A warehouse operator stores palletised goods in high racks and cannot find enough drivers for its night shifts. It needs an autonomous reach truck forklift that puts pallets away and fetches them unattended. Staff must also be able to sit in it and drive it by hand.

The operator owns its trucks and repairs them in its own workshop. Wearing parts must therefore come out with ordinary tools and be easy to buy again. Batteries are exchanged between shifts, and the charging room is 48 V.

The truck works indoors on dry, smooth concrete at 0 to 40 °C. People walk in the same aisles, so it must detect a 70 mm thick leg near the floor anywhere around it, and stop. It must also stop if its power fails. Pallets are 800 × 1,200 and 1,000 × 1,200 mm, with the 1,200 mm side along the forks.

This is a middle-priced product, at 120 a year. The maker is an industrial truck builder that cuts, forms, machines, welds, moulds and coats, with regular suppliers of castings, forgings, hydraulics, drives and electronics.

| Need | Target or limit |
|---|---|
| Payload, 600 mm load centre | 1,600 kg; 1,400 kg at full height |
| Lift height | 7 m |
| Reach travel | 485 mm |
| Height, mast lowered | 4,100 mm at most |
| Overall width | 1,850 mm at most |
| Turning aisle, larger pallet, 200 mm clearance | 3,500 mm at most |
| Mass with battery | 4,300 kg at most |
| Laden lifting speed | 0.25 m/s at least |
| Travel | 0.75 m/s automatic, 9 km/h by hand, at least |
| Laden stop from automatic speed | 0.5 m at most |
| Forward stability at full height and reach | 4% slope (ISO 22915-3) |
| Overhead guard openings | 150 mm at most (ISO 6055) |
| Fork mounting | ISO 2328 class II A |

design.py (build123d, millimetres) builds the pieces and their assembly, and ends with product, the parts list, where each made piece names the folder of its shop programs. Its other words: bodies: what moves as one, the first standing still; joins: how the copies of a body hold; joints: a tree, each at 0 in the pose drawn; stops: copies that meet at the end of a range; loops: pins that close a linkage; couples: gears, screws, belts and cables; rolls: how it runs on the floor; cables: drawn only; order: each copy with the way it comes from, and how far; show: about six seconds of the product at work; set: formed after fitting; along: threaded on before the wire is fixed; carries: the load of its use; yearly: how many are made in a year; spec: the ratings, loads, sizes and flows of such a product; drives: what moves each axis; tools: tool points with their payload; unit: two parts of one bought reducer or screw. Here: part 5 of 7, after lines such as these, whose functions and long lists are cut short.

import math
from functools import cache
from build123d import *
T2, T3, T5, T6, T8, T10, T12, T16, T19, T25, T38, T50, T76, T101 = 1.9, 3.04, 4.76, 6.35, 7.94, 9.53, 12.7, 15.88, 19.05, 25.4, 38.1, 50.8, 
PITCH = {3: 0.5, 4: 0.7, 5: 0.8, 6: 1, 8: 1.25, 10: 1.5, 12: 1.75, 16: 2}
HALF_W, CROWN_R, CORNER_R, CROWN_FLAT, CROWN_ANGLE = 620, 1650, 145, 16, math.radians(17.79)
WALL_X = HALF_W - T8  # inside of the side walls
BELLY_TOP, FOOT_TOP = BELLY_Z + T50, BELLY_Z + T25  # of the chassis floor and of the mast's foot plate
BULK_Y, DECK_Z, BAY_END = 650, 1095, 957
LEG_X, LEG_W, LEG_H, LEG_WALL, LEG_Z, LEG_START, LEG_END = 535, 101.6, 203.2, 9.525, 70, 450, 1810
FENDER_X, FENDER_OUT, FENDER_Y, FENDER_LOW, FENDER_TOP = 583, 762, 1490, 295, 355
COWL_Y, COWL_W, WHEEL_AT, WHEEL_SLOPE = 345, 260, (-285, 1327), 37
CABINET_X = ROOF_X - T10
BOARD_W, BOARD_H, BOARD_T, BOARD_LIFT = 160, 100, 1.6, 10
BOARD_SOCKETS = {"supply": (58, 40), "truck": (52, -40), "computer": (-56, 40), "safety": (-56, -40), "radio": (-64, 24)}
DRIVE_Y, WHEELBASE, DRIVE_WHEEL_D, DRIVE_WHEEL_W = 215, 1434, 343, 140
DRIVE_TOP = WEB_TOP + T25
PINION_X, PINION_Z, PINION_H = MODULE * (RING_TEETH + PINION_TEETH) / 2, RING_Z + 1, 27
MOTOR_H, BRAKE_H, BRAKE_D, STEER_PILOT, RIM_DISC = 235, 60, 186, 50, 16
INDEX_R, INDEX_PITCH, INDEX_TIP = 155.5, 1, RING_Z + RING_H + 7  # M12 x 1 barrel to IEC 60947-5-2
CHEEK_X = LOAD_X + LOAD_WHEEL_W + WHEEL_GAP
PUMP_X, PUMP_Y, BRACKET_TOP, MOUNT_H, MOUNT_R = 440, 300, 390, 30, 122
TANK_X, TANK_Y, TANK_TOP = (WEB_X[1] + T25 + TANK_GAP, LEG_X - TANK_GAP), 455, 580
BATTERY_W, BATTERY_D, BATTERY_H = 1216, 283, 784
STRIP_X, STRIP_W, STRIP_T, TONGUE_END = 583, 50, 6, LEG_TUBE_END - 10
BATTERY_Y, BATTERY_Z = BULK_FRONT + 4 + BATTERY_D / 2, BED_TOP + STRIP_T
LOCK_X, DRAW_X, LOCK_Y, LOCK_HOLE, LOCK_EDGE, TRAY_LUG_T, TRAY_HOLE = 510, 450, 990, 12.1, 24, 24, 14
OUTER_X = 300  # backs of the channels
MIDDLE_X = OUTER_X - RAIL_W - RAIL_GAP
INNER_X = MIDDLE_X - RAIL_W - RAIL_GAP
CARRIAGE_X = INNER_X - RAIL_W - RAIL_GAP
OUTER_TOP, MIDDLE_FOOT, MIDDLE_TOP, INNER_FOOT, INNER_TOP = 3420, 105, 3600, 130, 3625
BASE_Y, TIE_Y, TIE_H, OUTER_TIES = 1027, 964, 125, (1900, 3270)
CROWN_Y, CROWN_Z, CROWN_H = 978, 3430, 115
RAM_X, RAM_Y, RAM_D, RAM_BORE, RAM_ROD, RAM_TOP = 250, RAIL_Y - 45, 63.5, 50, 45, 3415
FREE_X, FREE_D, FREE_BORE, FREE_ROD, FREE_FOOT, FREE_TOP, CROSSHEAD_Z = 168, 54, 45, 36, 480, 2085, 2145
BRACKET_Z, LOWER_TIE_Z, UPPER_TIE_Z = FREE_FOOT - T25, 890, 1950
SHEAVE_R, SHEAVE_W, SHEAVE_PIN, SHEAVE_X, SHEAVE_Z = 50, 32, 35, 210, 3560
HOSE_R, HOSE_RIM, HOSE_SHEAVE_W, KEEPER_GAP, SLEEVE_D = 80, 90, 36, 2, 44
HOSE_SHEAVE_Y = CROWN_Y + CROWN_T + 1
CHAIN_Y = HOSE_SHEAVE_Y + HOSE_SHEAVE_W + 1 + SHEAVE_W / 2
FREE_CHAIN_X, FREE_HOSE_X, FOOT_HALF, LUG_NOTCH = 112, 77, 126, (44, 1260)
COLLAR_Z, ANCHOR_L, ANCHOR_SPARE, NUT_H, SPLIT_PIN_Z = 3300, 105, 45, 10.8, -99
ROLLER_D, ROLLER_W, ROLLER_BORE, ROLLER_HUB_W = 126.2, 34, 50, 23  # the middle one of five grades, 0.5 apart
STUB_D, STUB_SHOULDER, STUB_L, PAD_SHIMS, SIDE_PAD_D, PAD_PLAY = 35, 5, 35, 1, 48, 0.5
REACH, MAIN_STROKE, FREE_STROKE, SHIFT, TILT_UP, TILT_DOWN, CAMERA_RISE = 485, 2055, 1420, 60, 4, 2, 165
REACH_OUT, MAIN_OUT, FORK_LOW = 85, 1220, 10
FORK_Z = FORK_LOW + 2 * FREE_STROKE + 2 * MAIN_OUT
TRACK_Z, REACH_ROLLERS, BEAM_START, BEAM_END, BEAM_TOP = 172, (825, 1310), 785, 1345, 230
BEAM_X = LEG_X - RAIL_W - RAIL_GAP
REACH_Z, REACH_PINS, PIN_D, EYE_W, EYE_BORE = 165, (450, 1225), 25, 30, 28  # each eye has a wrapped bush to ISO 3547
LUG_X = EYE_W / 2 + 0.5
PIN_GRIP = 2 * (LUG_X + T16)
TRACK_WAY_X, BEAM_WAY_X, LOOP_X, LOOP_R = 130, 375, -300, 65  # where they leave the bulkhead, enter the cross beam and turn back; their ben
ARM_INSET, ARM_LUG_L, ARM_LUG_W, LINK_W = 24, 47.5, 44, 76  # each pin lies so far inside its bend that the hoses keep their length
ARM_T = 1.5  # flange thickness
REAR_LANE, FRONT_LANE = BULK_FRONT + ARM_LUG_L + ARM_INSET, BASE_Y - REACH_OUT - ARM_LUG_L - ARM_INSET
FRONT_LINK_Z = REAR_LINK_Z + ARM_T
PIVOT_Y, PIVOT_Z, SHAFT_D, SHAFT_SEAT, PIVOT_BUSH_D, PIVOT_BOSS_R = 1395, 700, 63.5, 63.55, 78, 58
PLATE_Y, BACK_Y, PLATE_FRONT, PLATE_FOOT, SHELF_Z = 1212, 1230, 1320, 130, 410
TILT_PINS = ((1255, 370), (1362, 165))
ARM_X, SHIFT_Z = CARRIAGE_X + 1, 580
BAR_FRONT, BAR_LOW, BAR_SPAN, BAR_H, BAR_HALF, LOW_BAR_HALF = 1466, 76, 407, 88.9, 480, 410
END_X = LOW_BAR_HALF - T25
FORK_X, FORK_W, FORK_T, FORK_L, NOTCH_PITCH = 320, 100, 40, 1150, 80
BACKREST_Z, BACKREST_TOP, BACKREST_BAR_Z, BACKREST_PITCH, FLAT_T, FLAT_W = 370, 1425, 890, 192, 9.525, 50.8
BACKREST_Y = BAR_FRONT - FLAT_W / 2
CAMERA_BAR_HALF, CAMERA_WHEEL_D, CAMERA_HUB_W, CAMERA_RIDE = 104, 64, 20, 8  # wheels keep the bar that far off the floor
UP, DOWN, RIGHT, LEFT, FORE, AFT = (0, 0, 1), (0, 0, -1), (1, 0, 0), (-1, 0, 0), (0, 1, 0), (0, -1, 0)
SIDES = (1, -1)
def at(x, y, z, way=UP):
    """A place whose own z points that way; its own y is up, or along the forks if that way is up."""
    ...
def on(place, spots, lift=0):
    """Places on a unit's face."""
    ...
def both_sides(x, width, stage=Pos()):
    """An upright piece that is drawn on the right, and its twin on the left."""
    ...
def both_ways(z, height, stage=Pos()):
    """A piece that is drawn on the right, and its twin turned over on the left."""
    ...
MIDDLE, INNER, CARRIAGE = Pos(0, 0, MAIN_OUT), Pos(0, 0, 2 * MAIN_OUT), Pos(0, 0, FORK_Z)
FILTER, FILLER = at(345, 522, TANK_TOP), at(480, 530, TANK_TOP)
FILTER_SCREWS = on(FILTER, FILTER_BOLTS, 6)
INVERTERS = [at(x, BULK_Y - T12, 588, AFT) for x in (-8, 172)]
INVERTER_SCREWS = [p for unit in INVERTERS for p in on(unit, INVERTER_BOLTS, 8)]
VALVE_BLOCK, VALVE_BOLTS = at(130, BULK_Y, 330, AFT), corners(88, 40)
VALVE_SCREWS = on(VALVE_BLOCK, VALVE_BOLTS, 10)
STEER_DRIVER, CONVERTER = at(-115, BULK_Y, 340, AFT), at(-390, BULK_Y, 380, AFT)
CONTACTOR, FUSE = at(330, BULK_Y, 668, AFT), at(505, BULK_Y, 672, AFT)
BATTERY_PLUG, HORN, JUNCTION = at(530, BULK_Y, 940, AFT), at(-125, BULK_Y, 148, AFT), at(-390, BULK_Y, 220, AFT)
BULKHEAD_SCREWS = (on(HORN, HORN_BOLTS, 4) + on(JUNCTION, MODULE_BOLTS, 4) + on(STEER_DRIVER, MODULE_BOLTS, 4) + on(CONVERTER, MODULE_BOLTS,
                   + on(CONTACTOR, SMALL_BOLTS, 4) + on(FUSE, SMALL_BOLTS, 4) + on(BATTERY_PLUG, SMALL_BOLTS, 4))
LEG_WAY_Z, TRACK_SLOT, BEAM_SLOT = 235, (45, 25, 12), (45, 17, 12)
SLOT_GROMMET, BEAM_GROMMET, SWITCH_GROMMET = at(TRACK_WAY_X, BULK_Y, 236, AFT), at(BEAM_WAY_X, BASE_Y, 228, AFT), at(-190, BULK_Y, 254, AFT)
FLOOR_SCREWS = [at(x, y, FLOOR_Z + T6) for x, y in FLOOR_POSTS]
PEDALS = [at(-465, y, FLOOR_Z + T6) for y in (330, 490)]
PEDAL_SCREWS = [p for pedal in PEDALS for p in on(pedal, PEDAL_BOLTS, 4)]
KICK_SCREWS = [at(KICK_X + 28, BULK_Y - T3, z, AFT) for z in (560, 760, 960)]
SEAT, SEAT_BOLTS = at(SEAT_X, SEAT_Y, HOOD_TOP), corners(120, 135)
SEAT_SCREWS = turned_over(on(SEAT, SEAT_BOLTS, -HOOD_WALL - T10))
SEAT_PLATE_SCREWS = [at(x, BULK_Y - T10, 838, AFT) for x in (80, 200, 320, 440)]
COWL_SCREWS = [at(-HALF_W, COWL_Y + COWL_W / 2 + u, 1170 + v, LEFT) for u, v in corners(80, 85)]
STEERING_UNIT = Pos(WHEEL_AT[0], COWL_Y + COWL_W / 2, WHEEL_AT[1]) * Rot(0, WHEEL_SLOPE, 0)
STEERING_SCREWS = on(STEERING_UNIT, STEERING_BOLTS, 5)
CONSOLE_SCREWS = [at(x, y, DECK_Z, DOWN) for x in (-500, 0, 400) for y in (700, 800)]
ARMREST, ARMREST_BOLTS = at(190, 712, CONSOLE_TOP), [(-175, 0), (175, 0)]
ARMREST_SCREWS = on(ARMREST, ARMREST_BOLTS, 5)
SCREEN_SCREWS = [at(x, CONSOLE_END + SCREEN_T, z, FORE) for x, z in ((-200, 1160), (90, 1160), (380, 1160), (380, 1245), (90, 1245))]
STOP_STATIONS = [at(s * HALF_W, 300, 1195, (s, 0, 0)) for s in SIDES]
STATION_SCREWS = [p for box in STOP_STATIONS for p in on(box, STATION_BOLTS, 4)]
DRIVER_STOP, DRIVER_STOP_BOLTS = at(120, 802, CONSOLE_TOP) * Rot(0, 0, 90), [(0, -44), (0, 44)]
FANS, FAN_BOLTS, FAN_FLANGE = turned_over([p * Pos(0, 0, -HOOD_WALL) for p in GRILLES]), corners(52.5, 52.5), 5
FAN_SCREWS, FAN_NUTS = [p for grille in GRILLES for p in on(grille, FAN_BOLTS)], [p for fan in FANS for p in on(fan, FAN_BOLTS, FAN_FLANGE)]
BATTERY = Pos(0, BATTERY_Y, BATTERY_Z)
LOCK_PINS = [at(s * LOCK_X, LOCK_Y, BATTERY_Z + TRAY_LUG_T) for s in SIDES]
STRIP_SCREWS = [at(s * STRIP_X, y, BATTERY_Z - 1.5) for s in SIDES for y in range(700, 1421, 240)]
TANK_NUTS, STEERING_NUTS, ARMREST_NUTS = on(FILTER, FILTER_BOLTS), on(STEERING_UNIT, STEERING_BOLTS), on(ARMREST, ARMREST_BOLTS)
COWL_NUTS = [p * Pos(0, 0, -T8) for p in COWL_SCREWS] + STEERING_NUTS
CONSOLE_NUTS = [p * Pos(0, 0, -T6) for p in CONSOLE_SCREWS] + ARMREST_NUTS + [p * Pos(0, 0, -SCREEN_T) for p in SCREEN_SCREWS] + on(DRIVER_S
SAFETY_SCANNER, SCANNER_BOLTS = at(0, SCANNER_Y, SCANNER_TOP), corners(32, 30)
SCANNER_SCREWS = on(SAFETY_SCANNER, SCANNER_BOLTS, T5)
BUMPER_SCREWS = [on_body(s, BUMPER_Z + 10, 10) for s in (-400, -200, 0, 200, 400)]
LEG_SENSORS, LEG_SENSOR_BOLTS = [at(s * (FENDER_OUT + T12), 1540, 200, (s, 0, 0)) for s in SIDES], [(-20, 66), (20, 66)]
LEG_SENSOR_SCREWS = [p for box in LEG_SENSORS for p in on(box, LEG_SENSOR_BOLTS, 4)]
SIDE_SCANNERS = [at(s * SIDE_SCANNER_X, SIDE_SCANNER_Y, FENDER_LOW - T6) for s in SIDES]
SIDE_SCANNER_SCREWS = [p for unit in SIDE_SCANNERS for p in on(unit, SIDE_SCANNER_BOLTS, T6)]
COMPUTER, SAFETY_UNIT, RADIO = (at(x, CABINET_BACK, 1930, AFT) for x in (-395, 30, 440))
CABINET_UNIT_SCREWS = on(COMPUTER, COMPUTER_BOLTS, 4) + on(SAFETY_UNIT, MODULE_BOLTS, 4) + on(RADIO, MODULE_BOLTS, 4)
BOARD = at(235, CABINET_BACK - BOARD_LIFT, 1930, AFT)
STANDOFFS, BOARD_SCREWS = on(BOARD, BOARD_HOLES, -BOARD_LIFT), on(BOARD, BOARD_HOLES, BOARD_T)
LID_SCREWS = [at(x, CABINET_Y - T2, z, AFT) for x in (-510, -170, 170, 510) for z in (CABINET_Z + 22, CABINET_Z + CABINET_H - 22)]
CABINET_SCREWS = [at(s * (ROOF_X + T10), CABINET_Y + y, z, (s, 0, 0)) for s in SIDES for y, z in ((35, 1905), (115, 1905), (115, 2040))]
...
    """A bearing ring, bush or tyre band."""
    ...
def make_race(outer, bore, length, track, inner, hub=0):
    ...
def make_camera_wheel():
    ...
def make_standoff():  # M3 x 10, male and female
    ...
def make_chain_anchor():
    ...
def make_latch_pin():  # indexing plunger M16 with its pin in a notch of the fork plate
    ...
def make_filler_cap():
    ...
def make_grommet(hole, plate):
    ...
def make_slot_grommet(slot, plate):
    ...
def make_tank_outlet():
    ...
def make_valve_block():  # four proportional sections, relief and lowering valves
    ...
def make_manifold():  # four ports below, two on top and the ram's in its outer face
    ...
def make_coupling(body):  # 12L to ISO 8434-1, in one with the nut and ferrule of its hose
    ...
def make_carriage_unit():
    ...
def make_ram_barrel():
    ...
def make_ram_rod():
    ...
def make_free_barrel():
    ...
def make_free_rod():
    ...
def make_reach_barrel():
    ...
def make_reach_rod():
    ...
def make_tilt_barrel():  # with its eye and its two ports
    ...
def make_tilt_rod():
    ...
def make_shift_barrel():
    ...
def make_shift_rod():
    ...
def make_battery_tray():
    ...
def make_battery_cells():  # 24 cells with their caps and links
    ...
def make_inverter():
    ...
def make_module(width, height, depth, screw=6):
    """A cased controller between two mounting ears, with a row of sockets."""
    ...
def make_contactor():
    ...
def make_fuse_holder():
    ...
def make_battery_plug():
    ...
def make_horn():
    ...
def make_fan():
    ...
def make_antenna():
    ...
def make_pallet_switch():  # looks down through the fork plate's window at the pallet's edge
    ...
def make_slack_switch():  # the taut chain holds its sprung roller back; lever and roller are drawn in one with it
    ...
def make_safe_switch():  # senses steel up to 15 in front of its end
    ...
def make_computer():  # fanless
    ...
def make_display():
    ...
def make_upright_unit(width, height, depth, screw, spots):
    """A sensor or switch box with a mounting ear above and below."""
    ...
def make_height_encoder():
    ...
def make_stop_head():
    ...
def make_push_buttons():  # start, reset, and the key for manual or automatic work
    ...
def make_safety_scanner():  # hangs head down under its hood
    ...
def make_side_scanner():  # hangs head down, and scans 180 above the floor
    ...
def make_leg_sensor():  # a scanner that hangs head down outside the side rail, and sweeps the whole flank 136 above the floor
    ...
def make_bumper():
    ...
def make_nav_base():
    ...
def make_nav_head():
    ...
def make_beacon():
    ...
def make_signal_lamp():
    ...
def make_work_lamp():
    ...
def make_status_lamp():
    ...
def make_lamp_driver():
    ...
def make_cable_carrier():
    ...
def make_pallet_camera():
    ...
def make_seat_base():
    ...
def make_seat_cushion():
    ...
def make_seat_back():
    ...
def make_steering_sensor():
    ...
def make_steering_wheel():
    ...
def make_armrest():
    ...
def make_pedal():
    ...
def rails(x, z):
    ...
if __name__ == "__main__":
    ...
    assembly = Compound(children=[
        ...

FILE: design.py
        *[place * make_button_screw(5, 20) for place in FILTER_SCREWS],  # Filter screw
        FILLER * make_filler_cap(),  # Filler cap-1
        TANK_OUTLET * make_tank_outlet(),  # Tank outlet-1
        *[place * make_rivet_nut() for place in TANK_NUTS + COWL_NUTS + CONSOLE_NUTS],  # Rivet nut
        VALVE_BLOCK * make_valve_block(),  # Valve block-1
        *[place * make_cap_screw(8, 25) for place in VALVE_SCREWS],  # Valve screw
        # power and control on the bulkhead
        BATTERY * make_battery_tray(),  # Battery tray-1
        BATTERY * make_battery_cells(),  # Battery cells-1
        *[place * make_slide_strip() for place in both_sides(STRIP_X - STRIP_W / 2, STRIP_W)],  # Slide strip
        *[place * make_countersunk_screw(5, 12) for place in STRIP_SCREWS],  # Strip screw
        *[place * make_detent_pin() for place in LOCK_PINS],  # Battery pin
        Pos() * make_heat_plate(),  # Heat plate-1
        *[place * make_inverter() for place in INVERTERS],  # Inverter
        *[place * make_cap_screw(6, 35) for place in INVERTER_SCREWS],  # Inverter screw
        STEER_DRIVER * make_module(116, 130, 50),  # Steering driver-1
        CONVERTER * make_module(116, 110, 56),  # Converter-1
        CONTACTOR * make_contactor(),  # Contactor-1
        FUSE * make_fuse_holder(),  # Fuse-1
        BATTERY_PLUG * make_battery_plug(),  # Battery plug-1
        HORN * make_horn(),  # Horn-1
        JUNCTION * make_module(116, 110, 40),  # Junction box-1
        *[place * make_cap_screw(6, 16) for place in BULKHEAD_SCREWS],  # Bulkhead screw
        # cab
        Pos() * make_floor_plate(),  # Floor plate-1
        Pos() * make_floor_mat(),  # Floor mat-1
        *[place * make_button_screw(8, 20) for place in FLOOR_SCREWS],  # Floor screw
        *[place * make_pedal() for place in PEDALS],  # Pedal
        *[place * make_cap_screw(6, 10) for place in PEDAL_SCREWS],  # Pedal screw
        Pos() * make_kick_panel(),  # Kick panel-1
        *[place * make_button_screw(6, 16) for place in KICK_SCREWS],  # Kick panel screw
        Pos() * make_seat_plate(),  # Seat plate-1
        Pos() * make_motor_hood(),  # Motor hood-1
        *[place * make_fan() for place in FANS],  # Fan
        *[place * make_button_screw(4, 16) for place in FAN_SCREWS],  # Fan screw
        *[place * make_nut(4, 7, 3.2) for place in FAN_NUTS],  # Fan nut
        SEAT * make_seat_base(),  # Seat base-1
        SEAT * make_seat_cushion(),  # Seat cushion-1
        SEAT * make_seat_back(),  # Seat back-1
        *[place * make_cap_screw(8, 30) for place in SEAT_SCREWS],  # Seat screw
        *[place * make_cap_screw(10, 25) for place in SEAT_PLATE_SCREWS],  # Seat plate screw
        Pos() * make_steering_cowl(),  # Steering cowl-1
        *[place * make_button_screw(5, 20) for place in COWL_SCREWS],  # Cowl screw
        STEERING_UNIT * make_steering_sensor(),  # Steering sensor-1
        STEERING_UNIT * make_steering_wheel(),  # Steering wheel-1
        *[place * make_button_screw(5, 20) for place in STEERING_SCREWS],  # Steering unit screw
        Pos() * make_console(),  # Console-1
        *[place * make_button_screw(5, 20) for place in CONSOLE_SCREWS],  # Console screw
        ARMREST * make_armrest(),  # Armrest-1
        *[place * make_button_screw(5, 20) for place in ARMREST_SCREWS],  # Armrest screw
        Pos() * make_mast_screen(),  # Mast screen-1
        *[place * make_button_screw(5, 20) for place in SCREEN_SCREWS],  # Screen screw
        *[place * make_upright_unit(70, 146, 56, 5, 85) for place in STOP_STATIONS],  # Stop station
        *[place * make_stop_head() for place in [box * Pos(0, 30, 56) for box in STOP_STATIONS]],  # Stop button
        *[place * make_push_buttons() for place in [at(s * (HALF_W + 27), 265, 1165, AFT) for s in SIDES]],  # Push buttons
        *[place * make_cap_screw(5, 10) for place in STATION_SCREWS],  # Station screw
        DRIVER_STOP * make_upright_unit(64, 64, 42, 5, 44),  # Driver stop box-1
        DRIVER_STOP * Pos(0, 0, 42) * make_stop_head(),  # Driver stop button-1
        *[place * make_button_screw(5, 20) for place in on(DRIVER_STOP, DRIVER_STOP_BOLTS, 4)],  # Driver stop screw
        *[place * make_signal_lamp() for place in SIGNAL_LAMPS],  # Signal lamp
        *[place * make_button_screw(5, 20) for place in SIGNAL_LAMP_SCREWS],  # Signal lamp screw
        # sensors on the body
        SAFETY_SCANNER * make_safety_scanner(),  # Safety scanner-1
        *[place * make_cap_screw(5, 12) for place in SCANNER_SCREWS],  # Scanner screw
        Pos() * make_bumper(),  # Bumper-1
        *[place * make_cap_screw(6, 20) for place in BUMPER_SCREWS],  # Bumper screw
        *[place * make_side_scanner() for place in SIDE_SCANNERS],  # Side scanner
        *[place * make_cap_screw(5, 12) for place in SIDE_SCANNER_SCREWS],  # Side scanner screw
        *[place * make_leg_sensor() for place in LEG_SENSORS],  # Leg sensor
        *[place * make_cap_screw(6, 16) for place in LEG_SENSOR_SCREWS],  # Leg sensor screw
        # control cabinet
        Pos() * make_cabinet(),  # Cabinet-1
        *[place * make_cabinet_end() for place in both_sides(CABINET_X, T10)],  # Cabinet end
        Pos() * make_cabinet_lid(),  # Cabinet lid-1
        *[place * make_button_screw(8, 20) for place in CABINET_SCREWS],  # Cabinet screw
        *[place * make_button_screw(4, 8) for place in LID_SCREWS],  # Lid screw
        COMPUTER * make_computer(),  # Computer-1
        SAFETY_UNIT * make_module(116, 110, 90, 4),  # Safety controller-1
        RADIO * make_module(116, 90, 40, 4),  # Radio-1
        ANTENNA * make_antenna(),  # Antenna-1
        ANTENNA * Rot(180, 0, 0) * Pos(0, 0, T5) * make_nut(12, 18, 6),  # Antenna nut-1
        *[place * make_cap_screw(4, 8) for place in CABINET_UNIT_SCREWS],  # Cabinet unit screw
        BOARD * make_interface_board(),  # Interface board-1
        *[place * make_standoff() for place in STANDOFFS],  # Standoff
        *[place * make_cap_screw(3, 6) for place in BOARD_SCREWS],  # Board screw
        DISPLAY * make_display(),  # Display-1
        *[place * make_cap_screw(4, 8) for place in DISPLAY_SCREWS],  # Display screw
        # reach carriage and outer stage
        Pos() * make_foot_plate(),  # Foot plate-1
        *[place * make_side_beam() for place in both_sides(BEAM_X - T25, T25)],  # Side beam
        Pos() * make_cross_beam(),  # Cross beam-1
        BEAM_GROMMET * make_slot_grommet(BEAM_SLOT, T25),  # Beam grommet-1
        *[place * make_draw_lug() for place in [Pos(s * DRAW_X, LOCK_Y + REACH_OUT, BEAM_TOP) for s in SIDES]],  # Draw lug
        *[place * make_beam_gusset() for place in both_sides(OUTER_X + T16, BEAM_X - T25 - OUTER_X - T16)],  # Beam gusset
        *[place * make_box_lid() for place in both_sides(OUTER_X + T16, BEAM_X - T25 - OUTER_X - T16)],  # Box lid
        *[place * make_mast_lug() for place in [Pos(x, REACH_PINS[1], FOOT_TOP) for x in (LUG_X, -LUG_X - T16)]],  # Mast lug
        *[place * make_mast_cheek() for place in both_sides(OUTER_X, T16)],  # Mast cheek
        *[place * make_outer_rail() for place in rails(OUTER_X, FOOT_TOP)],  # Outer rail
        Pos() * make_outer_tie(),  # Outer tie-1
        Pos() * make_top_tie(),  # Top tie-1
        *[place * make_ram_collar() for place in both_ways(COLLAR_Z, T25)],  # Ram collar
        REACH_CYLINDER * make_reach_barrel(),  # Reach barrel-1
        REACH_CYLINDER * Pos(0, 0, REACH_OUT) * make_reach_rod(),  # Reach rod-1
        *[place * make_cylinder_pin() for place in CYLINDER_PINS],  # Cylinder pin
        *[place * make_ring(EYE_BORE + 0.06, PIN_D, EYE_W, 0.4) for place in [pin * Pos(0, 0, (PIN_GRIP - EYE_W) / 2) for pin in CYLINDER_PINS]],  # Eye bush
        *[place * make_circlip(23.9, 1.2, 3, 4.4) for place in [pin * Pos(0, 0, PIN_GRIP + 0.25) for pin in CYLINDER_PINS]],  # Pin clip
        *[place * make_ram_barrel() for place in [Pos(s * RAM_X, RAM_Y, FOOT_TOP) * Rot(0, 0, 90 - 90 * s) for s in SIDES]],  # Ram barrel
        *[place * make_ram_rod() for place in [Pos(s * RAM_X, RAM_Y, FOOT_TOP + MAIN_OUT) for s in SIDES]],  # Ram rod
        *[place * make_countersunk_screw(12, 45) for place in RAM_SCREWS[:2]],  # Ram foot screw
        *[place * make_cap_screw(12, 55) for place in RAM_SCREWS[2:4]],  # Ram screw
        *[place * make_cap_screw(12, 45) for place in RAM_SCREWS[4:]],  # Cylinder screw
        *[place * make_manifold() for place in MANIFOLDS],  # Manifold
        *[place * make_cap_screw(8, 70) for place in MANIFOLD_SCREWS],  # Manifold screw
        *[place * make_coupling(RAM_COUPLING_L) for place in RAM_COUPLINGS],  # Ram coupling
        *[place * make_coupling(MANIFOLD_COUPLING_L) for place in MANIFOLD_COUPLINGS],  # Manifold coupling
        *[place * make_grommet(CHEEK_WAY_D, T16) for place in CHEEK_GROMMETS],  # Cheek grommet
        HEIGHT_ENCODER * make_height_encoder(),  # Height encoder-1
        MAST_MODULE * make_upright_unit(90, 112, 45, 6, 66),  # Mast module-1
        *[place * make_cap_screw(6, 16) for place in MAST_UNIT_SCREWS],  # Mast unit screw
        STAGE_SWITCH * make_safe_switch(),  # Stage switch-1
        REACH_SWITCH * make_safe_switch(),  # Reach switch-1
        *[place * make_cap_screw(5, 12) for place in SAFE_SWITCH_SCREWS],  # Safe switch screw
        Pos() * make_hose_guard(),  # Hose guard-1
        *[place * make_button_screw(6, 16) for place in HOSE_GUARD_SCREWS],  # Hose guard screw
        Pos(-TIE_SIDE, CARRIER_Y, CARRIER_FOOT) * make_cable_carrier(),  # Cable carrier-1
        *[place * make_cap_screw(6, 16) for place in CARRIER_SCREWS],  # Carrier screw
        Pos() * make_scanner_shelf(),  # Scanner shelf-1
        Pos() * make_scanner_hoop(),  # Scanner hoop-1
        *[place * make_cap_screw(8, 20) for place in NAV_SHELF_SCREWS],  # Shelf screw
        NAV_SCANNER * make_nav_base(),  # Navigation scanner-1
        NAV_SCANNER * make_nav_head(),  # Scanner head-1
        *[place * make_cap_screw(6, 16) for place in NAV_SCREWS],  # Navigation screw
        BEACON * make_beacon(),  # Beacon-1
        *[place * make_cap_screw(6, 16) for place in BEACON_SCREWS],  # Beacon screw
        *[place * make_work_lamp() for place in WORK_LAMPS],  # Work lamp
        *[place * make_cap_screw(6, 16) for place in LAMP_SCREWS],  # Lamp screw
        STATUS_LAMP * make_status_lamp(),  # Status lamp-1
        LAMP_DRIVER * make_lamp_driver(),  # Lamp driver-1

        *[place * make_cap_screw(4, 12) for place in STATUS_SCREWS],  # Status screw
        # hose arm
        REAR_LINK * make_rear_link(),  # Rear link-1
        FRONT_LINK * make_front_link(),  # Front link-1
        *[place * make_arm_lug() for place in ARM_PINS],  # Arm lug
        *[place * make_arm_bush() for place in [pin * Pos(0, 0, -ARM_T) for pin in ARM_PINS]],  # Arm bush
        *[place * make_arm_sleeve() for place in ARM_PINS],  # Arm sleeve
        *[place * make_cap_screw(8, 40) for place in ARM_SCREWS],  # Arm screw
        *[place * make_hose_saddle() for place in SADDLES],  # Hose saddle
        *[place * make_cap_screw(5, 40) for place in SADDLE_SCREWS],  # Saddle screw
        # middle stage
        *[place * make_middle_rail() for place in rails(MIDDLE_X, MIDDLE_FOOT + T19 + MAIN_OUT)],  # Middle rail
        MIDDLE * make_middle_foot(),  # Middle foot-1
        MIDDLE * make_middle_tie(),  # Middle tie-1
        MIDDLE * make_middle_brace(),  # Middle brace-1
        *[place * make_hose_keeper() for place in [MIDDLE * Pos(s * SHEAVE_X, 0, 0) for s in SIDES]],  # Hose keeper
        *[place * make_ram_seat() for place in both_ways(CROWN_Z, T38, MIDDLE)],  # Ram seat
        *[place * make_sheave_lug() for place in [MIDDLE * Pos(s * SHEAVE_X, 0, 0) for s in SIDES]],  # Sheave lug
        *[place * make_sheave_pin() for place in MAIN_PINS],  # Sheave pin
        # inner stage
        *[place * make_inner_rail() for place in rails(INNER_X, INNER_FOOT + 2 * MAIN_OUT)],  # Inner rail
        INNER * make_lower_tie(),  # Lower tie-1
        INNER * make_upper_tie(),  # Upper tie-1
        INNER * make_inner_cap(),  # Inner cap-1
        *[place * make_cylinder_bracket() for place in both_ways(BRACKET_Z, T25, INNER)],  # Cylinder bracket
        *[place * make_free_barrel() for place in [INNER * Pos(s * FREE_X, RAM_Y, FREE_FOOT) for s in SIDES]],  # Free-lift barrel
        *[place * make_free_rod() for place in [INNER * Pos(s * FREE_X, RAM_Y, FREE_FOOT + FREE_STROKE) for s in SIDES]],  # Free-lift rod
        *[place * make_set_screw(8, 10) for place in CROSSHEAD_SCREWS],  # Crosshead screw
        CROSSHEAD[0] * make_crosshead(),  # Crosshead-1
        CROSSHEAD[0] * Pos(0, 0, -SLEEVE_L / 2) * make_crosshead_sleeve(),  # Crosshead sleeve-1
        Pos(0, RAM_Y, CROSSHEAD_TOP) * make_crosshead_keeper(),  # Crosshead keeper-1
        SLEEVE_SCREW * make_set_screw(6, 6),  # Sleeve screw-1
        *[place * make_crosshead_spacer() for place in [p * Pos(0, 0, FREE_CHAIN_X + SHEAVE_W / 2 + 0.5) for p in CROSSHEAD]],  # Crosshead spacer
        # sheaves, chain anchors and rollers
        *[place * make_chain_sheave() for place in CHAIN_SHEAVES],  # Chain sheave
        *[place * make_ring(39.08, SHEAVE_PIN, 30) for place in [p * Pos(0, 0, 1) for p in CHAIN_SHEAVES]],  # Sheave bush
        *[place * make_hose_sheave() for place in HOSE_SHEAVES],  # Hose sheave
        *[place * make_circlip(33, 1.5, 3.9, 5.6) for place in [p * Pos(0, 0, MAIN_PIN_GRIP + 0.25) for p in MAIN_PINS] + [p * Pos(0, 0, CROSSHEAD_GRIP + 0.05) for p in CROSSHEAD]],  # Sheave clip
        *[place * make_chain_anchor() for place in ANCHORS],  # Chain anchor
        *[place * make_nut(12, 18, NUT_H) for place in ANCHOR_NUTS],  # Anchor nut
        *[place * make_nut(12, 18, 6) for place in JAM_NUTS],  # Jam nut
        *[place * make_nut(12, 18, 6) for place in CHECK_NUTS],  # Check nut
        *[place * make_split_pin() for place in SPLIT_PINS],  # Split pin
        *[place * make_roller_stub() for place in STUBS],  # Roller stub
        *[place * make_race(ROLLER_D, ROLLER_BORE, ROLLER_W, 76, True, ROLLER_HUB_W) for place in ROLLERS],  # Roller inner ring
        *[place * make_race(ROLLER_D, ROLLER_BORE, ROLLER_W, 76, False, ROLLER_HUB_W) for place in ROLLERS],  # Roller
        *[place * make_circlip(47, 2, 5.1, 6.9) for place in [p * Pos(0, 0, ROLLER_HUB_W + 0.05) for p in ROLLERS]],  # Roller clip
        *[place * make_ring(40, 13, PAD_SHIMS, 0.1) for place in [p * Pos(0, 0, STUB_L) for p in STUBS]],  # Pad shims
        *[place * make_side_pad() for place in [p * Pos(0, 0, STUB_L + PAD_SHIMS) for p in STUBS]],  # Side pad
        # fork carriage
        *[place * make_carriage_plate() for place in both_sides(CARRIAGE_X - T25, T25, CARRIAGE)],  # Carriage plate
        CARRIAGE * make_carriage_foot(),  # Carriage foot-1
        CARRIAGE * make_carriage_shelf(),  # Carriage shelf-1
        CARRIAGE * make_carriage_back(),  # Carriage back-1
        *[place * make_upper_tilt_lug() for place in both_sides(LUG_X, T16, CARRIAGE)],  # Upper tilt lug
        CARRIAGE * CARRIAGE_UNITS[1] * make_carriage_unit(),  # Selector valve-1
        CARRIAGE * CARRIAGE_UNITS[0] * make_carriage_unit(),  # Carriage module-1
        *[place * make_cap_screw(6, 35) for place in [CARRIAGE * p for p in CARRIAGE_UNIT_SCREWS]],  # Carriage unit screw
        *[place * make_slack_switch() for place in [CARRIAGE * p for p in SLACK_SWITCHES]],  # Slack chain switch
        *[place * make_cap_screw(5, 20) for place in [CARRIAGE * p for p in SLACK_SWITCH_SCREWS]],  # Chain switch screw
        TILT_CYLINDER * make_tilt_barrel(),  # Tilt barrel-1
        TILT_CYLINDER * make_tilt_rod(),  # Tilt rod-1
        *[place * make_cradle_arm() for place in both_sides(ARM_X, T25, CARRIAGE)],  # Cradle arm
        CARRIAGE * make_pad_plate(),  # Pad plate-1
        *[place * make_lower_tilt_lug() for place in both_sides(LUG_X, T16, CARRIAGE)],  # Lower tilt lug
        CARRIAGE * make_wear_pad(),  # Wear pad-1
        *[place * make_countersunk_screw(5, 16) for place in [CARRIAGE * p for p in WEAR_PAD_SCREWS]],  # Wear pad screw
        *[place * make_pivot_bush() for place in [CARRIAGE * p for p in PIVOT_BUSHES]],  # Pivot bush
        *[place * make_grease_nipple() for place in [CARRIAGE * p * NIPPLE for p in PIVOT_BUSHES] + [CARRIAGE * p for p in JOURNAL_NIPPLES]],  # Grease nipple
        CARRIAGE * SHIFT_CYLINDER * make_shift_barrel(),  # Shift barrel-1
        CARRIAGE * SHIFT_CYLINDER * make_shift_rod(),  # Shift rod-1
        *[place * make_cap_screw(8, 30) for place in [CARRIAGE * p for p in SHIFT_SCREWS]],  # Shift cylinder screw
        *[place * make_cap_screw(12, 45) for place in [CARRIAGE * at(LOW_BAR_HALF, PIVOT_Y, SHIFT_Z, RIGHT)]],  # Shift rod screw
        CARRIAGE * at(0, PIVOT_Y, PIVOT_Z, RIGHT) * make_shift_shaft(),  # Shift shaft-1
        *[place * make_shaft_cap() for place in [CARRIAGE * at(s * LOW_BAR_HALF, PIVOT_Y, PIVOT_Z, (s, 0, 0)) for s in SIDES]],  # Shaft cap
        *[place * make_cap_screw(12, 30) for place in [CARRIAGE * at(s * (LOW_BAR_HALF + T8), PIVOT_Y, PIVOT_Z, (s, 0, 0)) for s in SIDES]],  # Shaft screw
        *[place * make_frame_end() for place in both_sides(END_X, T25, CARRIAGE)],  # Frame end
        CARRIAGE * make_fork_plate(),  # Fork plate-1
        CARRIAGE * make_upper_bar(),  # Upper bar-1
        CARRIAGE * make_lower_bar(),  # Lower bar-1
        *[place * make_fork() for place in [CARRIAGE * p for p in FORKS]],  # Fork
        *[place * make_tip_sensor() for place in [CARRIAGE * p for p in FORKS]],  # Tip sensor
        CARRIAGE * PALLET_SWITCH * make_pallet_switch(),  # Pallet switch-1
        *[place * make_cap_screw(5, 12) for place in [CARRIAGE * p for p in PALLET_SWITCH_SCREWS]],  # Pallet switch screw
        *[place * make_latch_pin() for place in [CARRIAGE * Pos(s * FORK_X, LATCH_Y, HOOK_TOP) for s in SIDES]],  # Latch pin
        CARRIAGE * make_backrest_hoop(),  # Backrest hoop-1
        CARRIAGE * Pos(0, BACKREST_Y, BACKREST_BAR_Z) * make_backrest_rail(),  # Backrest rail-1
        CARRIAGE * Pos(-BAR_HALF - FLAT_T, BAR_FRONT - 5, BACKREST_BAR_Z) * make_backrest_prong(),  # Backrest prong-1
        *[place * make_backrest_bar() for place in [CARRIAGE * Pos(BACKREST_PITCH * (k - 1.5), BACKREST_Y, BACKREST_BAR_Z + T38) for k in range(4)]],  # Backrest bar
        *[place * make_cap_screw(12, 35) for place in [CARRIAGE * p for p in BACKREST_SCREWS]],  # Backrest screw
        # pallet camera on its slide
        *[place * make_rod_guide() for place in [CARRIAGE * p for p in GUIDES]],  # Rod guide
        *[place * make_guide_sleeve() for place in [CARRIAGE * p for p in GUIDE_SLEEVES]],  # Guide sleeve
        *[place * make_cap_screw(6, 45) for place in [CARRIAGE * p for p in GUIDE_SCREWS]],  # Guide screw
        *[place * make_camera_rod() for place in [CARRIAGE * p for p in CAMERA_RODS]],  # Camera rod
        CARRIAGE * make_camera_bar(),  # Camera bar-1
        CARRIAGE * CAMERA * make_pallet_camera(),  # Pallet camera-1
        *[place * make_countersunk_screw(6, 16) for place in [CARRIAGE * p for p in CAMERA_SCREWS]],  # Camera screw
        *[place * make_camera_wheel() for place in [CARRIAGE * p for p in CAMERA_WHEELS]],  # Camera wheel
        *[place * make_race(CAMERA_WHEEL_D, 6.1, CAMERA_HUB_W, 12, True) for place in [CARRIAGE * p for p in CAMERA_WHEELS]],  # Camera wheel hub
        *[place * make_button_screw(6, 30) for place in [CARRIAGE * p for p in CAMERA_AXLES]],  # Camera wheel screw
        *[place * make_rod_collar() for place in [CARRIAGE * p for p in ROD_COLLARS]],  # Rod collar
        *[place * make_set_screw(5, 6) for place in [CARRIAGE * p for p in COLLAR_SCREWS]],  # Collar screw
        *[place * make_large_washer() for place in [CARRIAGE * p * Pos(0, 0, CAMERA_ROD_L) for p in CAMERA_RODS]],  # Rod washer
        *[place * make_cap_screw(6, 12) for place in [CARRIAGE * p * Pos(0, 0, CAMERA_ROD_L + 1.6) for p in CAMERA_RODS]],  # Rod screw
    ])


# ================================================================ product
DARK, MAST_PAINT, ORANGE, TRIM, VINYL = "#2b2c30 paint", "#25272d paint", "#d9502b paint", "#2e2f33 plastic", "#222326 plastic"
BLACK, WHITE, RED, RUBBER, TYRE = "black plastic", "#d8d8d4 plastic", "#c0281e plastic", "black rubber", "#b9713a plastic"
ZINC, CHROME, SPRING = "zinc steel", "chrome", "blackened spring steel"


def made(folder, material, finish):
    return {"folder": folder, "material": material, "finish": finish}


def bought(name, finish, grams, material, threads=()):
    return {"bought": name, "finish": finish, "grams": grams, "material": material, "threads": list(threads)}


def tapped(d, spots, z0, z1):
    return [{"male": False, "d": d, "pitch": PITCH[d], "from": [u, v, z0], "to": [u, v, z1]} for u, v in spots]


def stud(d, z0, z1, pitch=None):
    return {"male": True, "d": d, "pitch": pitch or PITCH[d], "from": [0, 0, z0], "to": [0, 0, z1]}


def port_thread(place):
    return {"male": False, "d": G38_D, "pitch": G38_PITCH, "from": list(place.position), "to": list((place * Pos(0, 0, -G38_DEPTH)).position)}


def copies(name, first, last):
    return [f"{name}-{k}" for k in range(first, last + 1)]


def joined(how, base, *others):
    return [[other, base, how] for other in others]


def paired(how, name, base, count):
    return [[f"{name}-{k}", f"{base}-{k}", how] for k in range(1, count + 1)]


def put(way, travel, *names):
    return {"put": list(names), "from": list(way), "travel": travel}


def lead(path, *names):
    return {"put": list(names), "path": [list(move) for move in path]}


def group(name, *steps):
    return {"group": name, "steps": list(steps)}


def axis_of(place):
    return [round(v, 6) for v in place.z_axis.direction]


def along(name, places, first=1, travel=75):
    """Steps that bring these copies in along their own axes, one step for each direction."""
    ways = {}
    for k, place in enumerate(places, first):
        ways.setdefault(tuple(axis_of(place)), []).append(f"{name}-{k}")
    return [put(way, travel, *names) for way, names in ways.items()]


def cab(move, height, *names):
    """In over the deck, down past the guard's roof, then home by that move."""
    return lead([move, (0, 0, height), (0, 1000, 0)] if move else [(0, 0, height), (0, 1000, 0)], *names)


def fit_rollers(stubs, first):
    steps = []
    for k, stub in enumerate(stubs, first):
        steps += [put(axis_of(stub), 45, *names) for names in ([f"Roller inner ring-{k}", f"Roller-{k}"], [f"Roller clip-{k}"], [f"Pad shims-{k}"], [f"Side pad-{k}"])]
    return steps


def secure_anchors(first, last):
    """The nut that carries the chain, the thin one that locks it, and the split pin behind both."""
    return [put(DOWN, 85, *copies("Anchor nut", first, last)), put(DOWN, 75, *copies("Check nut", first, last)), *along("Split pin", SPLIT_PINS[first - 1:last], first, 20)]


def hinge(name, parent, child, place, **more):
    return {"name": name, "type": "hinge", "on": parent, "moves": child, "at": list(place.position), "axis": axis_of(place), **more}


def slide(name, parent, child, place, low, high, **more):
    return {"name": name, "type": "slide", "on": parent, "moves": child, "at": list(place.position), "axis": axis_of(place), "range": [low, high], **more}


def ends(joint, low, high, *between):
    return [{"joint": joint, "at": value, "between": list(between)} for value in (low, high)]


def tilt_stroke(angle):
    """Travel of the tilt rod for that tilt of the forks."""
    y, z, a = TILT_PINS[1][0] - PIVOT_Y, TILT_PINS[1][1] - PIVOT_Z, math.radians(angle)
    return math.dist(TILT_PINS[0], (PIVOT_Y + y * math.cos(a) - z * math.sin(a), PIVOT_Z + y * math.sin(a) + z * math.cos(a))) - TILT_L


def run(d, finish, *way, bend=0):
    """A cable or hose along straight runs with round bends; a name in the way says which body holds the points after it."""
    body, stops = "chassis", []
    for item in way:
        if isinstance(item, str):
            body = item
        else:
            stops.append((body, Vector(item)))
    legs = [b - a for (_, a), (_, b) in zip(stops, stops[1:])]
    turns = [0] + [max(bend, 3.3 * d) * math.tan(math.radians(a.get_angle(b)) / 2) for a, b in zip(legs, legs[1:])] + [0]
    fits = [min(1, leg.length / (a + b + 1e-9)) for leg, a, b in zip(legs, turns, turns[1:])]
    through = [(stops[0][0], stops[0][1], legs[0])]
    for k in range(1, len(legs)):
        (body, corner), reach = stops[k], turns[k] * min(fits[k - 1], fits[k])
        start = stops[k - 1][0] if {body, stops[k - 1][0]} & {"rear link", "front link"} else body  # a bend over a pin of the hose arm has an end on each side of it
        through += [(start, corner - legs[k - 1].normalized() * reach, legs[k - 1]), (body, corner + legs[k].normalized() * reach, legs[k])]
    through.append((stops[-1][0], stops[-1][1], legs[-1]))
    through = [p for p, before in zip(through, [None] + through) if before is None or (p[1] - before[1]).length > 0.5]
    return {"d": d, "finish": finish, "through": [[body, [round(v, 1) for v in point], [round(v, 3) for v in leg.normalized()]] for body, point, leg in through]}


def high(*points):
    """Points of the fork carriage, from the underside of the forks."""
    return [(x, y, z + FORK_Z) for x, y, z in points]


def over_main(s, y, radius):
    """Up the outer stage, over a sheave of the middle stage, and down toward the inner stage."""
    top = SHEAVE_Z + MAIN_OUT + radius
    return ["middle stage", (s * (SHEAVE_X + radius), y, top), (s * (SHEAVE_X - radius), y, top), (s * (SHEAVE_X - radius), y, CROWN_Z + MAIN_OUT), "inner stage"]


def over_free(x, radius):
    """Up the inner stage, over a sheave of the crosshead, and down toward the carriage."""
    return ["crosshead", (x, RAM_Y - radius, CROSSHEAD_TOP + radius), (x, RAM_Y + radius, CROSSHEAD_TOP + radius), "carriage"]


def up_mast(s, y, groove, low):
    """Up the outside of a cheek, in through the outer ties, over a hose sheave, and down the inner stage to that height, leaning away from the battery."""
    lane, up = HOSE_SHEAVE_Y + HOSE_GROOVES[groove], s * (SHEAVE_X + HOSE_R)
    return [(s * PORT_X, y, 1150), (up, PORT_Y[groove] - 20, 1550), (up, lane, OUTER_TIES[0]), *over_main(s, lane, HOSE_R), (s * (SHEAVE_X - HOSE_R), lane + (32, 28)[groove], low + 2 * MAIN_OUT)]


def reeved(s, y, groove):
    """Over both sheaves to the top of a unit on the carriage; under the lower tie it crosses the mast in one wide bend."""
    x, low = -s * (FREE_HOSE_X + HOSE_GROOVES[groove] - HOSE_SHEAVE_W / 2), LOWER_TIE_Z - 150 + 20 * s
    return [*up_mast(s, y, groove, low), *[(x, RAM_Y - back, z + 2 * MAIN_OUT) for back, z in ((SHEAVE_R, low), (SHEAVE_R, LOWER_TIE_Z + 200), (HOSE_R, UPPER_TIE_Z - 200))],
            *over_free(x, HOSE_R), *high((x, RAM_Y + HOSE_R, 380), (x, 1246, 280), (x, 1246, UNIT_TOP))]


def over_arm(off, z):
    """From the bulkhead along the hose arm to the cross beam, so far to the right of the middle of its saddles."""
    ways = [Vector(FORE), *[(place * at(0, 0, 0, way)).z_axis.direction for place, way in ((REAR_LINK, LEFT), (REAR_LINK, FORE), (FRONT_LINK, RIGHT))], Vector(FORE)]
    bends = [("rear link", ARM_PINS[0], ARM_INSET), ("rear link", REAR_LINK * Pos(LOOP_X, REAR_LANE), 0), ("front link", ARM_PINS[1], -ARM_INSET), ("mast", ARM_PINS[2], ARM_INSET)]
    way = []
    for (body, place, inset), before, after in zip(bends, ways, ways[1:]):
        corner = place.position + (before + after).cross(Vector(UP)) * ((inset + off) / (1 + before.dot(after)))
        way += [body, (corner.X, corner.Y, z)]
    return way


def to_mast(off):
    """A cable's way from the motor bay over the hose arm, on top of the hoses, and in through the right cheek."""
    y, z = CHEEK_WAY
    return [(0, 618 - off, 254), (TRACK_WAY_X + off, 618 - off, 254), *over_arm(off, CABLE_Z), (BEAM_WAY_X + off, y, CABLE_Z + 3), (BEAM_WAY_X + off, y, z + off)]


def chain_end(k):
    """The pin of that chain anchor."""
    return (ANCHORS[k] * Pos(0, 0, ANCHOR_PIN)).position


def from_right(y, z):
    """Under the seat from the right wall, down beside the inverters and through the left web to the junction box."""
    return [(RISER_X, y, 752), (-80, y, 752), (-80, y, z), (-350, y, z), (-350, JUNCTION_Y, z)]


def down_leg(s, off):
    """Over a load wheel and through the leg into the motor bay, so far off the middle of the grommets."""
    x, leg, z = s * (LEG_X + CHEEK_X + T12) / 2, s * (LEG_X + LEG_W / 2), LEG_WAY_Z + 12
    way = [(s * 700, 1690, 275), (s * 700, 1620, 315), (s * 700, 1525, 315), (x, 1525, 315), (x, 1525, z), (x, FENDER_Y - 70, z), (leg, FENDER_Y - 200, LEG_WAY_Z), (leg, LEG_START - 40, LEG_WAY_Z)]
    return [Vector(point) + Vector(off, off, off) for point in way]


def up_post(y, up, x, across=0):
    """From the right wall up the guard's post, and down through the cabinet's roof."""
    way = CABINET_WAY.position.Y + across
    return [(RISER_X, y, 830), (RISER_X, up, 1000), (RISER_X, up, 1750), (552, up + 20, 1850), (552, up + 20, 2110), (x, way, 2125), (x, way, 2025)]


def socket(name, off=0):
    """The top of a plug on the interface board, or a point that far in front of it."""
    return (BOARD * Pos(*BOARD_SOCKETS[name], BOARD_T + 10 + off)).position


def tilt_port(k, x):
    point = (TILT_CYLINDER * Pos(0, 0, TILT_PORTS[k])).position
    return (x, point.Y, point.Z)


WIRE, POWER, HOSE, CHAIN = "black rubber", "#d8691e rubber", "#1c1c1e rubber", "blackened steel"
RISER_X, JUNCTION_Y, STUD_Y, VALVE_Y, UNIT_TOP, ANCHOR_PIN = WALL_X - 20, BULK_Y - 40, BULK_Y - T12 - 76, BULK_Y - 80, PLATE_FOOT + T25 + 80, 28
CELL_TOP, COWL_MID = BATTERY_Z + BATTERY_H - 54, COWL_Y + COWL_W / 2
PORT_X, PORT_LOW, PORT_TOP = MANIFOLD_X + MANIFOLD_T / 2, MANIFOLD_Z - MANIFOLD_H / 2, MANIFOLD_Z + MANIFOLD_H / 2
MODULE_Y, MODULE_Z = MAST_MODULE.position.Y, MAST_MODULE.position.Z
MODULE_LOW, MODULE_TOP, HOSE_Z, CABLE_Z = MODULE_Z - 56, MODULE_Z + 56, FRONT_LINK_Z + T8 + 8.5, FRONT_LINK_Z + T8 + 21

# Supply rails
#   48 V, 465 Ah battery -> plug 320 A -> slow fuse 300 A -> main contactor -> inverters 1 and 2, steering driver; 50 mm2 cable; a laden lift draws 200 A
#   48 V control, ahead of the contactor: 15 A control fuse -> converter, and -> key relay in the junction box -> logic and precharge inputs of both inverters and the steering driver
#   24 V, 20 A converter -> junction box -> sensors, horn, fans, three brakes of 1.7 A, contactor coil, mast module, and by the supply harness the cabinet's interface board
#   5 V, 0.1 A from the interface board's own regulator
# Drives and inputs
#   traction motor 6.4 kW: inverter 1, three phase cables; its encoder: inverter 1's socket
#   pump motor 11 kW: inverter 2, three phase cables; its encoder and the proportional coils for reach, lift and carriage oil: inverter 2's socket
#   steering motor 0.6 kW with its absolute encoder, and the index switch: steering driver
#   reach sensor, pedals, hand wheel, seat switch, armrest, horn, fans: junction box, on CAN to the inverters and the interface board; signal lamps: the board's load outputs
#   height encoder, pressure sensor, navigation scanner, beacon, work lamps, the status lamp's driver: mast module
#   tilt and shift sensors, selector valve, pallet camera, pallet switch, and the tip sensors, which stop reach and travel: carriage module
#   Ethernet: pallet camera -> carriage module -> mast module <- navigation scanner; mast module -> its own cable -> the radio's switch -> computer; radio -> coax -> antenna
# Stop circuit
#   three stop buttons, bumper, five scanners, the brake's speed encoder, stage switch, reach switch: two channels each, junction box -> safety harness -> safety controller
#   the stage switch has a cable of its own; it and the reach switch conduct only while they see steel, so a broken lead reads as mast out; a height reading that disagrees stops the truck
#   both slack chain switches, in series: four cores of their own, wired straight through the carriage and mast modules to the junction box; either one shuts the lowering valve
#   the controller's safe outputs: the safety harness -> two safety relays in the junction box -> a lead each to the contactor's coil, the three brakes' coils and the lowering valve; no inverter lies in this path
#   it also trips over 0.83 m/s in automatic work, over 0.3 m/s once the reach switch opens, and over 0.15 m/s once the stage switch opens or while a scanner's field is muted
CABLES = [
    *[run(16, CHAIN, "mast", chain_end(k), *over_main(s, CHAIN_Y, SHEAVE_R), chain_end(k + 2)) for k, s in enumerate(SIDES)],
    *[run(16, CHAIN, "inner stage", chain_end(k + 4), *over_free(s * FREE_CHAIN_X, SHEAVE_R), chain_end(k + 6)) for k, s in enumerate(SIDES)],
    # oil hoses by their outside diameters (33 has a 25 bore, 16 has 10, 12 has 6), their end fittings and clips left off
    # those that move are thermoplastic mast hose SAE 100R18, 210 bar, whose least bend radius is 51 at the 10 bore; the cables beside them are for 7.5 diameters
    # oil: suction, pressure, return, reach
    run(33, HOSE, (TANK_OUTLET * Pos(0, 0, 16)).position, (TANK_OUTLET * Pos(0, 0, TANK_Y - PUMP_Y)).position, (PUMP_X, PUMP_Y, 280)),
    run(16, HOSE, (PUMP_X - 58, PUMP_Y, 325), (300, PUMP_Y, 325), (300, 445, 325), (130, 445, 325), (130, VALVE_Y, 325)),
    run(16, HOSE, (185, VALVE_Y, 350), (185, 512, 350), (185, 512, 430), (236, 522, 510), (236, 522, 608), (297, 522, 608)),
    run(10, HOSE, (78, 600, 282), (78, 600, REACH_Z), (43, REACH_PINS[0] + REACH_PORTS[1], REACH_Z)),
    run(10, HOSE, (75, VALVE_Y, 310), (75, 500, 310), (0, 500, 310), (0, REACH_PINS[0] + REACH_PORTS[0], 205)),
    # oil to the mast: carriage supply, lift, carriage return; across to the left manifold; to the rams, the free lift and the carriage
    *[run(d, HOSE, (TRACK_WAY_X + 2 * off, 590, 282), (TRACK_WAY_X + off, 590, HOSE_Z + 4), *over_arm(off, HOSE_Z), (BEAM_WAY_X + off, y, HOSE_Z + 5), (PORT_X, y, PORT_LOW - 80), (PORT_X, y, PORT_LOW), bend=LOOP_R)
      for d, off, y in zip((12, 16, 12), (-14.5, 0, 14.5), PORT_Y[1:])],
    run(16, HOSE, "mast", *[(s * PORT_X, PORT_Y[0], z) for s in SIDES for z in (PORT_LOW, CROSS_WAY[1] - 4)[::s]]),
    *[run(16, HOSE, "mast", start, start + out, end + out, end, bend=FEED_R) for block_end, ram_end in zip(MANIFOLD_COUPLINGS, RAM_COUPLINGS)
      for start, end, out in [((block_end * Pos(0, 0, MANIFOLD_COUPLING_L + HOSE_END_L)).position, (ram_end * Pos(0, 0, RAM_COUPLING_L + HOSE_END_L)).position, ram_end.z_axis.direction * (FEED_R + 15))]],

    run(16, HOSE, "mast", (-PORT_X, PORT_Y[0], PORT_TOP), *up_mast(-1, PORT_Y[0], 0, 580), (60, 1060, 580 + 2 * MAIN_OUT), (FREE_X - 22, RAM_Y - 15.7, 580 + 2 * MAIN_OUT), bend=HOSE_R),
    run(12, HOSE, "inner stage", (FREE_D / 2 - FREE_X, RAM_Y, 2980), (FREE_X - FREE_D / 2, RAM_Y, 2980)),
    *[run(10, HOSE, "mast", (PORT_X, y, PORT_TOP), *reeved(1, y, groove), bend=HOSE_R) for groove, y in enumerate(PORT_Y[::3])],
    # oil on the carriage: tilt, side shift
    run(8, HOSE, "tilt barrel", tilt_port(0, -48), "carriage", tilt_port(0, -90), (-90, tilt_port(0, 0)[1], FORK_Z + UNIT_TOP)),
    run(8, HOSE, "tilt barrel", tilt_port(1, -48), tilt_port(1, -72), "carriage", *high((-72, 1318, 290), (-72, 1268, 290), (-72, 1268, UNIT_TOP))),
    run(8, HOSE, "carriage", *high((-95, 1301, 222), (-95, 1340, 222)), "cradle", *high((-95, 1340, SHIFT_Z), (-95, PIVOT_Y - 25, SHIFT_Z))),
    run(8, HOSE, "carriage", *high((-60, 1301, 222), (-60, 1340, 222)), "cradle", *high((-60, 1340, 480), (95, 1340, 480), (95, 1340, SHIFT_Z), (95, PIVOT_Y - 25, SHIFT_Z))),
    # 48 V: battery, plug, fuse, contactor, inverters, motors; the battery's leads lie on its cells, with length enough to draw it out
    run(13, POWER, (525, 726, CELL_TOP), (525, 726, 1058), (220, 726, 1058), (220, 850, 1058), (510, 850, 1058), (510, 622, 1058), (510, 622, 1000)),
    run(13, WIRE, (-525, 904, CELL_TOP), (-525, 904, 1058), (540, 904, 1058), (540, 622, 1058), (540, 622, 1000)),
    run(13, POWER, (535, 622, 880), (535, 622, 862), (584, 604, 808), (584, 604, 672), (531, 610, 672)),
    run(13, WIRE, (555, 636, 880), (555, 636, 862), (600, 630, 812), (600, 630, 725), (400, 560, 725), (222, STUD_Y + 4, 725), (222, STUD_Y + 4, 656)),
    run(13, POWER, (479, 610, 672), (440, 610, 672), (390, 578, 668), (350, 578, 668)),
    run(13, POWER, (310, 578, 668), (270, 578, 668), (235, 545, 675), (165, 545, 675), (128, STUD_Y + 4, 654)),
    *[run(13, finish, (x + 180, STUD_Y, 648), (x + 180, y, 648), (x, y, 648), (x, STUD_Y, 648)) for finish, x, y in ((POWER, -58, 515), (WIRE, 42, 498))],
    *[run(12, POWER, (32 * k - 8, STUD_Y, 578), (32 * k - 8, 490, 578), (30 * k, 390, 662), (30 * k, DRIVE_Y + 112, 662)) for k in (-1, 0, 1)],
    *[run(12, POWER, (172 + 32 * k, STUD_Y, 578), (172 + 32 * k, 480 + 15 * k, 578), (172 + 32 * k, 480 + 15 * k, 700), (PUMP_X + 30 * k, 480 + 15 * k, 700), (PUMP_X + 30 * k, PUMP_Y + 116, 700)) for k in (-1, 0, 1)],
    # 48 V to the steering driver and the converter: their negative leads, then their positive ones
    run(9, WIRE, (42, STUD_Y + 4, 640), (54, STUD_Y - 24, 590), (54, STUD_Y - 24, 450), (-95, STUD_Y - 24, 450), (-95, 615, 450), (-95, 615, 405)),
    run(6, WIRE, (-130, 600, 342), (-130, 565, 342), (-345, 565, 342), (-345, 584, 342)),
    run(9, POWER, (-58, STUD_Y + 4, 640), (-58, STUD_Y - 8, 590), (-72, STUD_Y - 8, 450), (-72, 615, 450), (-72, 615, 405)),
    run(6, POWER, (505, 610, 672), (505, 548, 672), (505, 548, 738), (-92, 548, 738), (-92, 548, 342), (-365, 548, 342), (-365, 584, 342)),
    run(8, WIRE, (-415, 584, 342), (-415, 550, 342), (-415, 550, 255), (-415, JUNCTION_Y, 255)),
    # control 48 V to the junction box, and from its key relay to each inverter; the steering driver has it in its CAN cable
    run(6, POWER, (505, 610, 664), (505, 560, 664), (540, 450, 700), (540, 450, 764), (-66, 450, 764), (-66, 450, 288), (-395, 450, 288), (-395, 570, 268), (-395, JUNCTION_Y, 268)),
    *[run(5, POWER, (x, JUNCTION_Y, 268), (x, y, 268), (x, y, 345), (to, y, 345), (to, y, 510), (to, STUD_Y, 510)) for x, y, to in ((-405, 484, -28), (-425, 468, 160))],
    # from the safety relays: brake with its speed encoder, contactor coil, lowering valve
    run(8, WIRE, (-370, JUNCTION_Y, 268), (-370, 440, 268), (-370, 440, 325), (-45, 440, 325), (-45, 440, 728), (0, 370, 728), (0, DRIVE_Y + BRAKE_D / 2, 728)),
    run(5, WIRE, (-435, JUNCTION_Y, 262), (-435, 515, 262), (-435, 515, 368), (240, 490, 400), (262, 570, 560), (262, 615, 615), (330, 615, 615), (330, 615, 640)),
    run(5, WIRE, (-360, JUNCTION_Y, 268), (-360, 522, 268), (-360, 522, 315), (30, 522, 315), (30, 522, 445), (76, 608, 445), (76, 608, 420)),
    # fans
    *[run(4, WIRE, (fan * Pos(-59.8, 0, 19)).position, (-96, y, fan.position.Z), (-96, y, 302), (x, y, 302), (x, 570, 250), (x, JUNCTION_Y, 250)) for fan, x, y in zip(FANS, (-392, -402), (440, 456))],
    # steering motor with its encoder, index switch, traction encoder, pump encoder, valve coils, CAN
    run(10, WIRE, (-100, 590, 292), (-100, 460, 292), (-100, 460, 400), (-60, 460, 520), (PINION_X, 460, 520), (PINION_X, DRIVE_Y + 50, 520)),
    run(5, WIRE, (-125, 590, 292), (-125, 430, 292), (-125, 430, 400), (-40, 430, 505), (0, DRIVE_Y + INDEX_R, 505), (0, DRIVE_Y + INDEX_R, DRIVE_TOP + 12)),
    run(6, WIRE, (-25, STUD_Y, 520), (-25, 500, 520), (-25, 400, 600), (0, 360, 600), (0, DRIVE_Y + 90, 600)),
    run(6, WIRE, (195, STUD_Y, 520), (195, 470, 520), (310, 440, 520), (400, 440, 620), (PUMP_X, 440, 620), (PUMP_X, PUMP_Y + 93, 620)),
    run(8, WIRE, (160, STUD_Y, 520), (160, 530, 520), (148, 530, 455), (148, 608, 455), (148, 608, 420)),
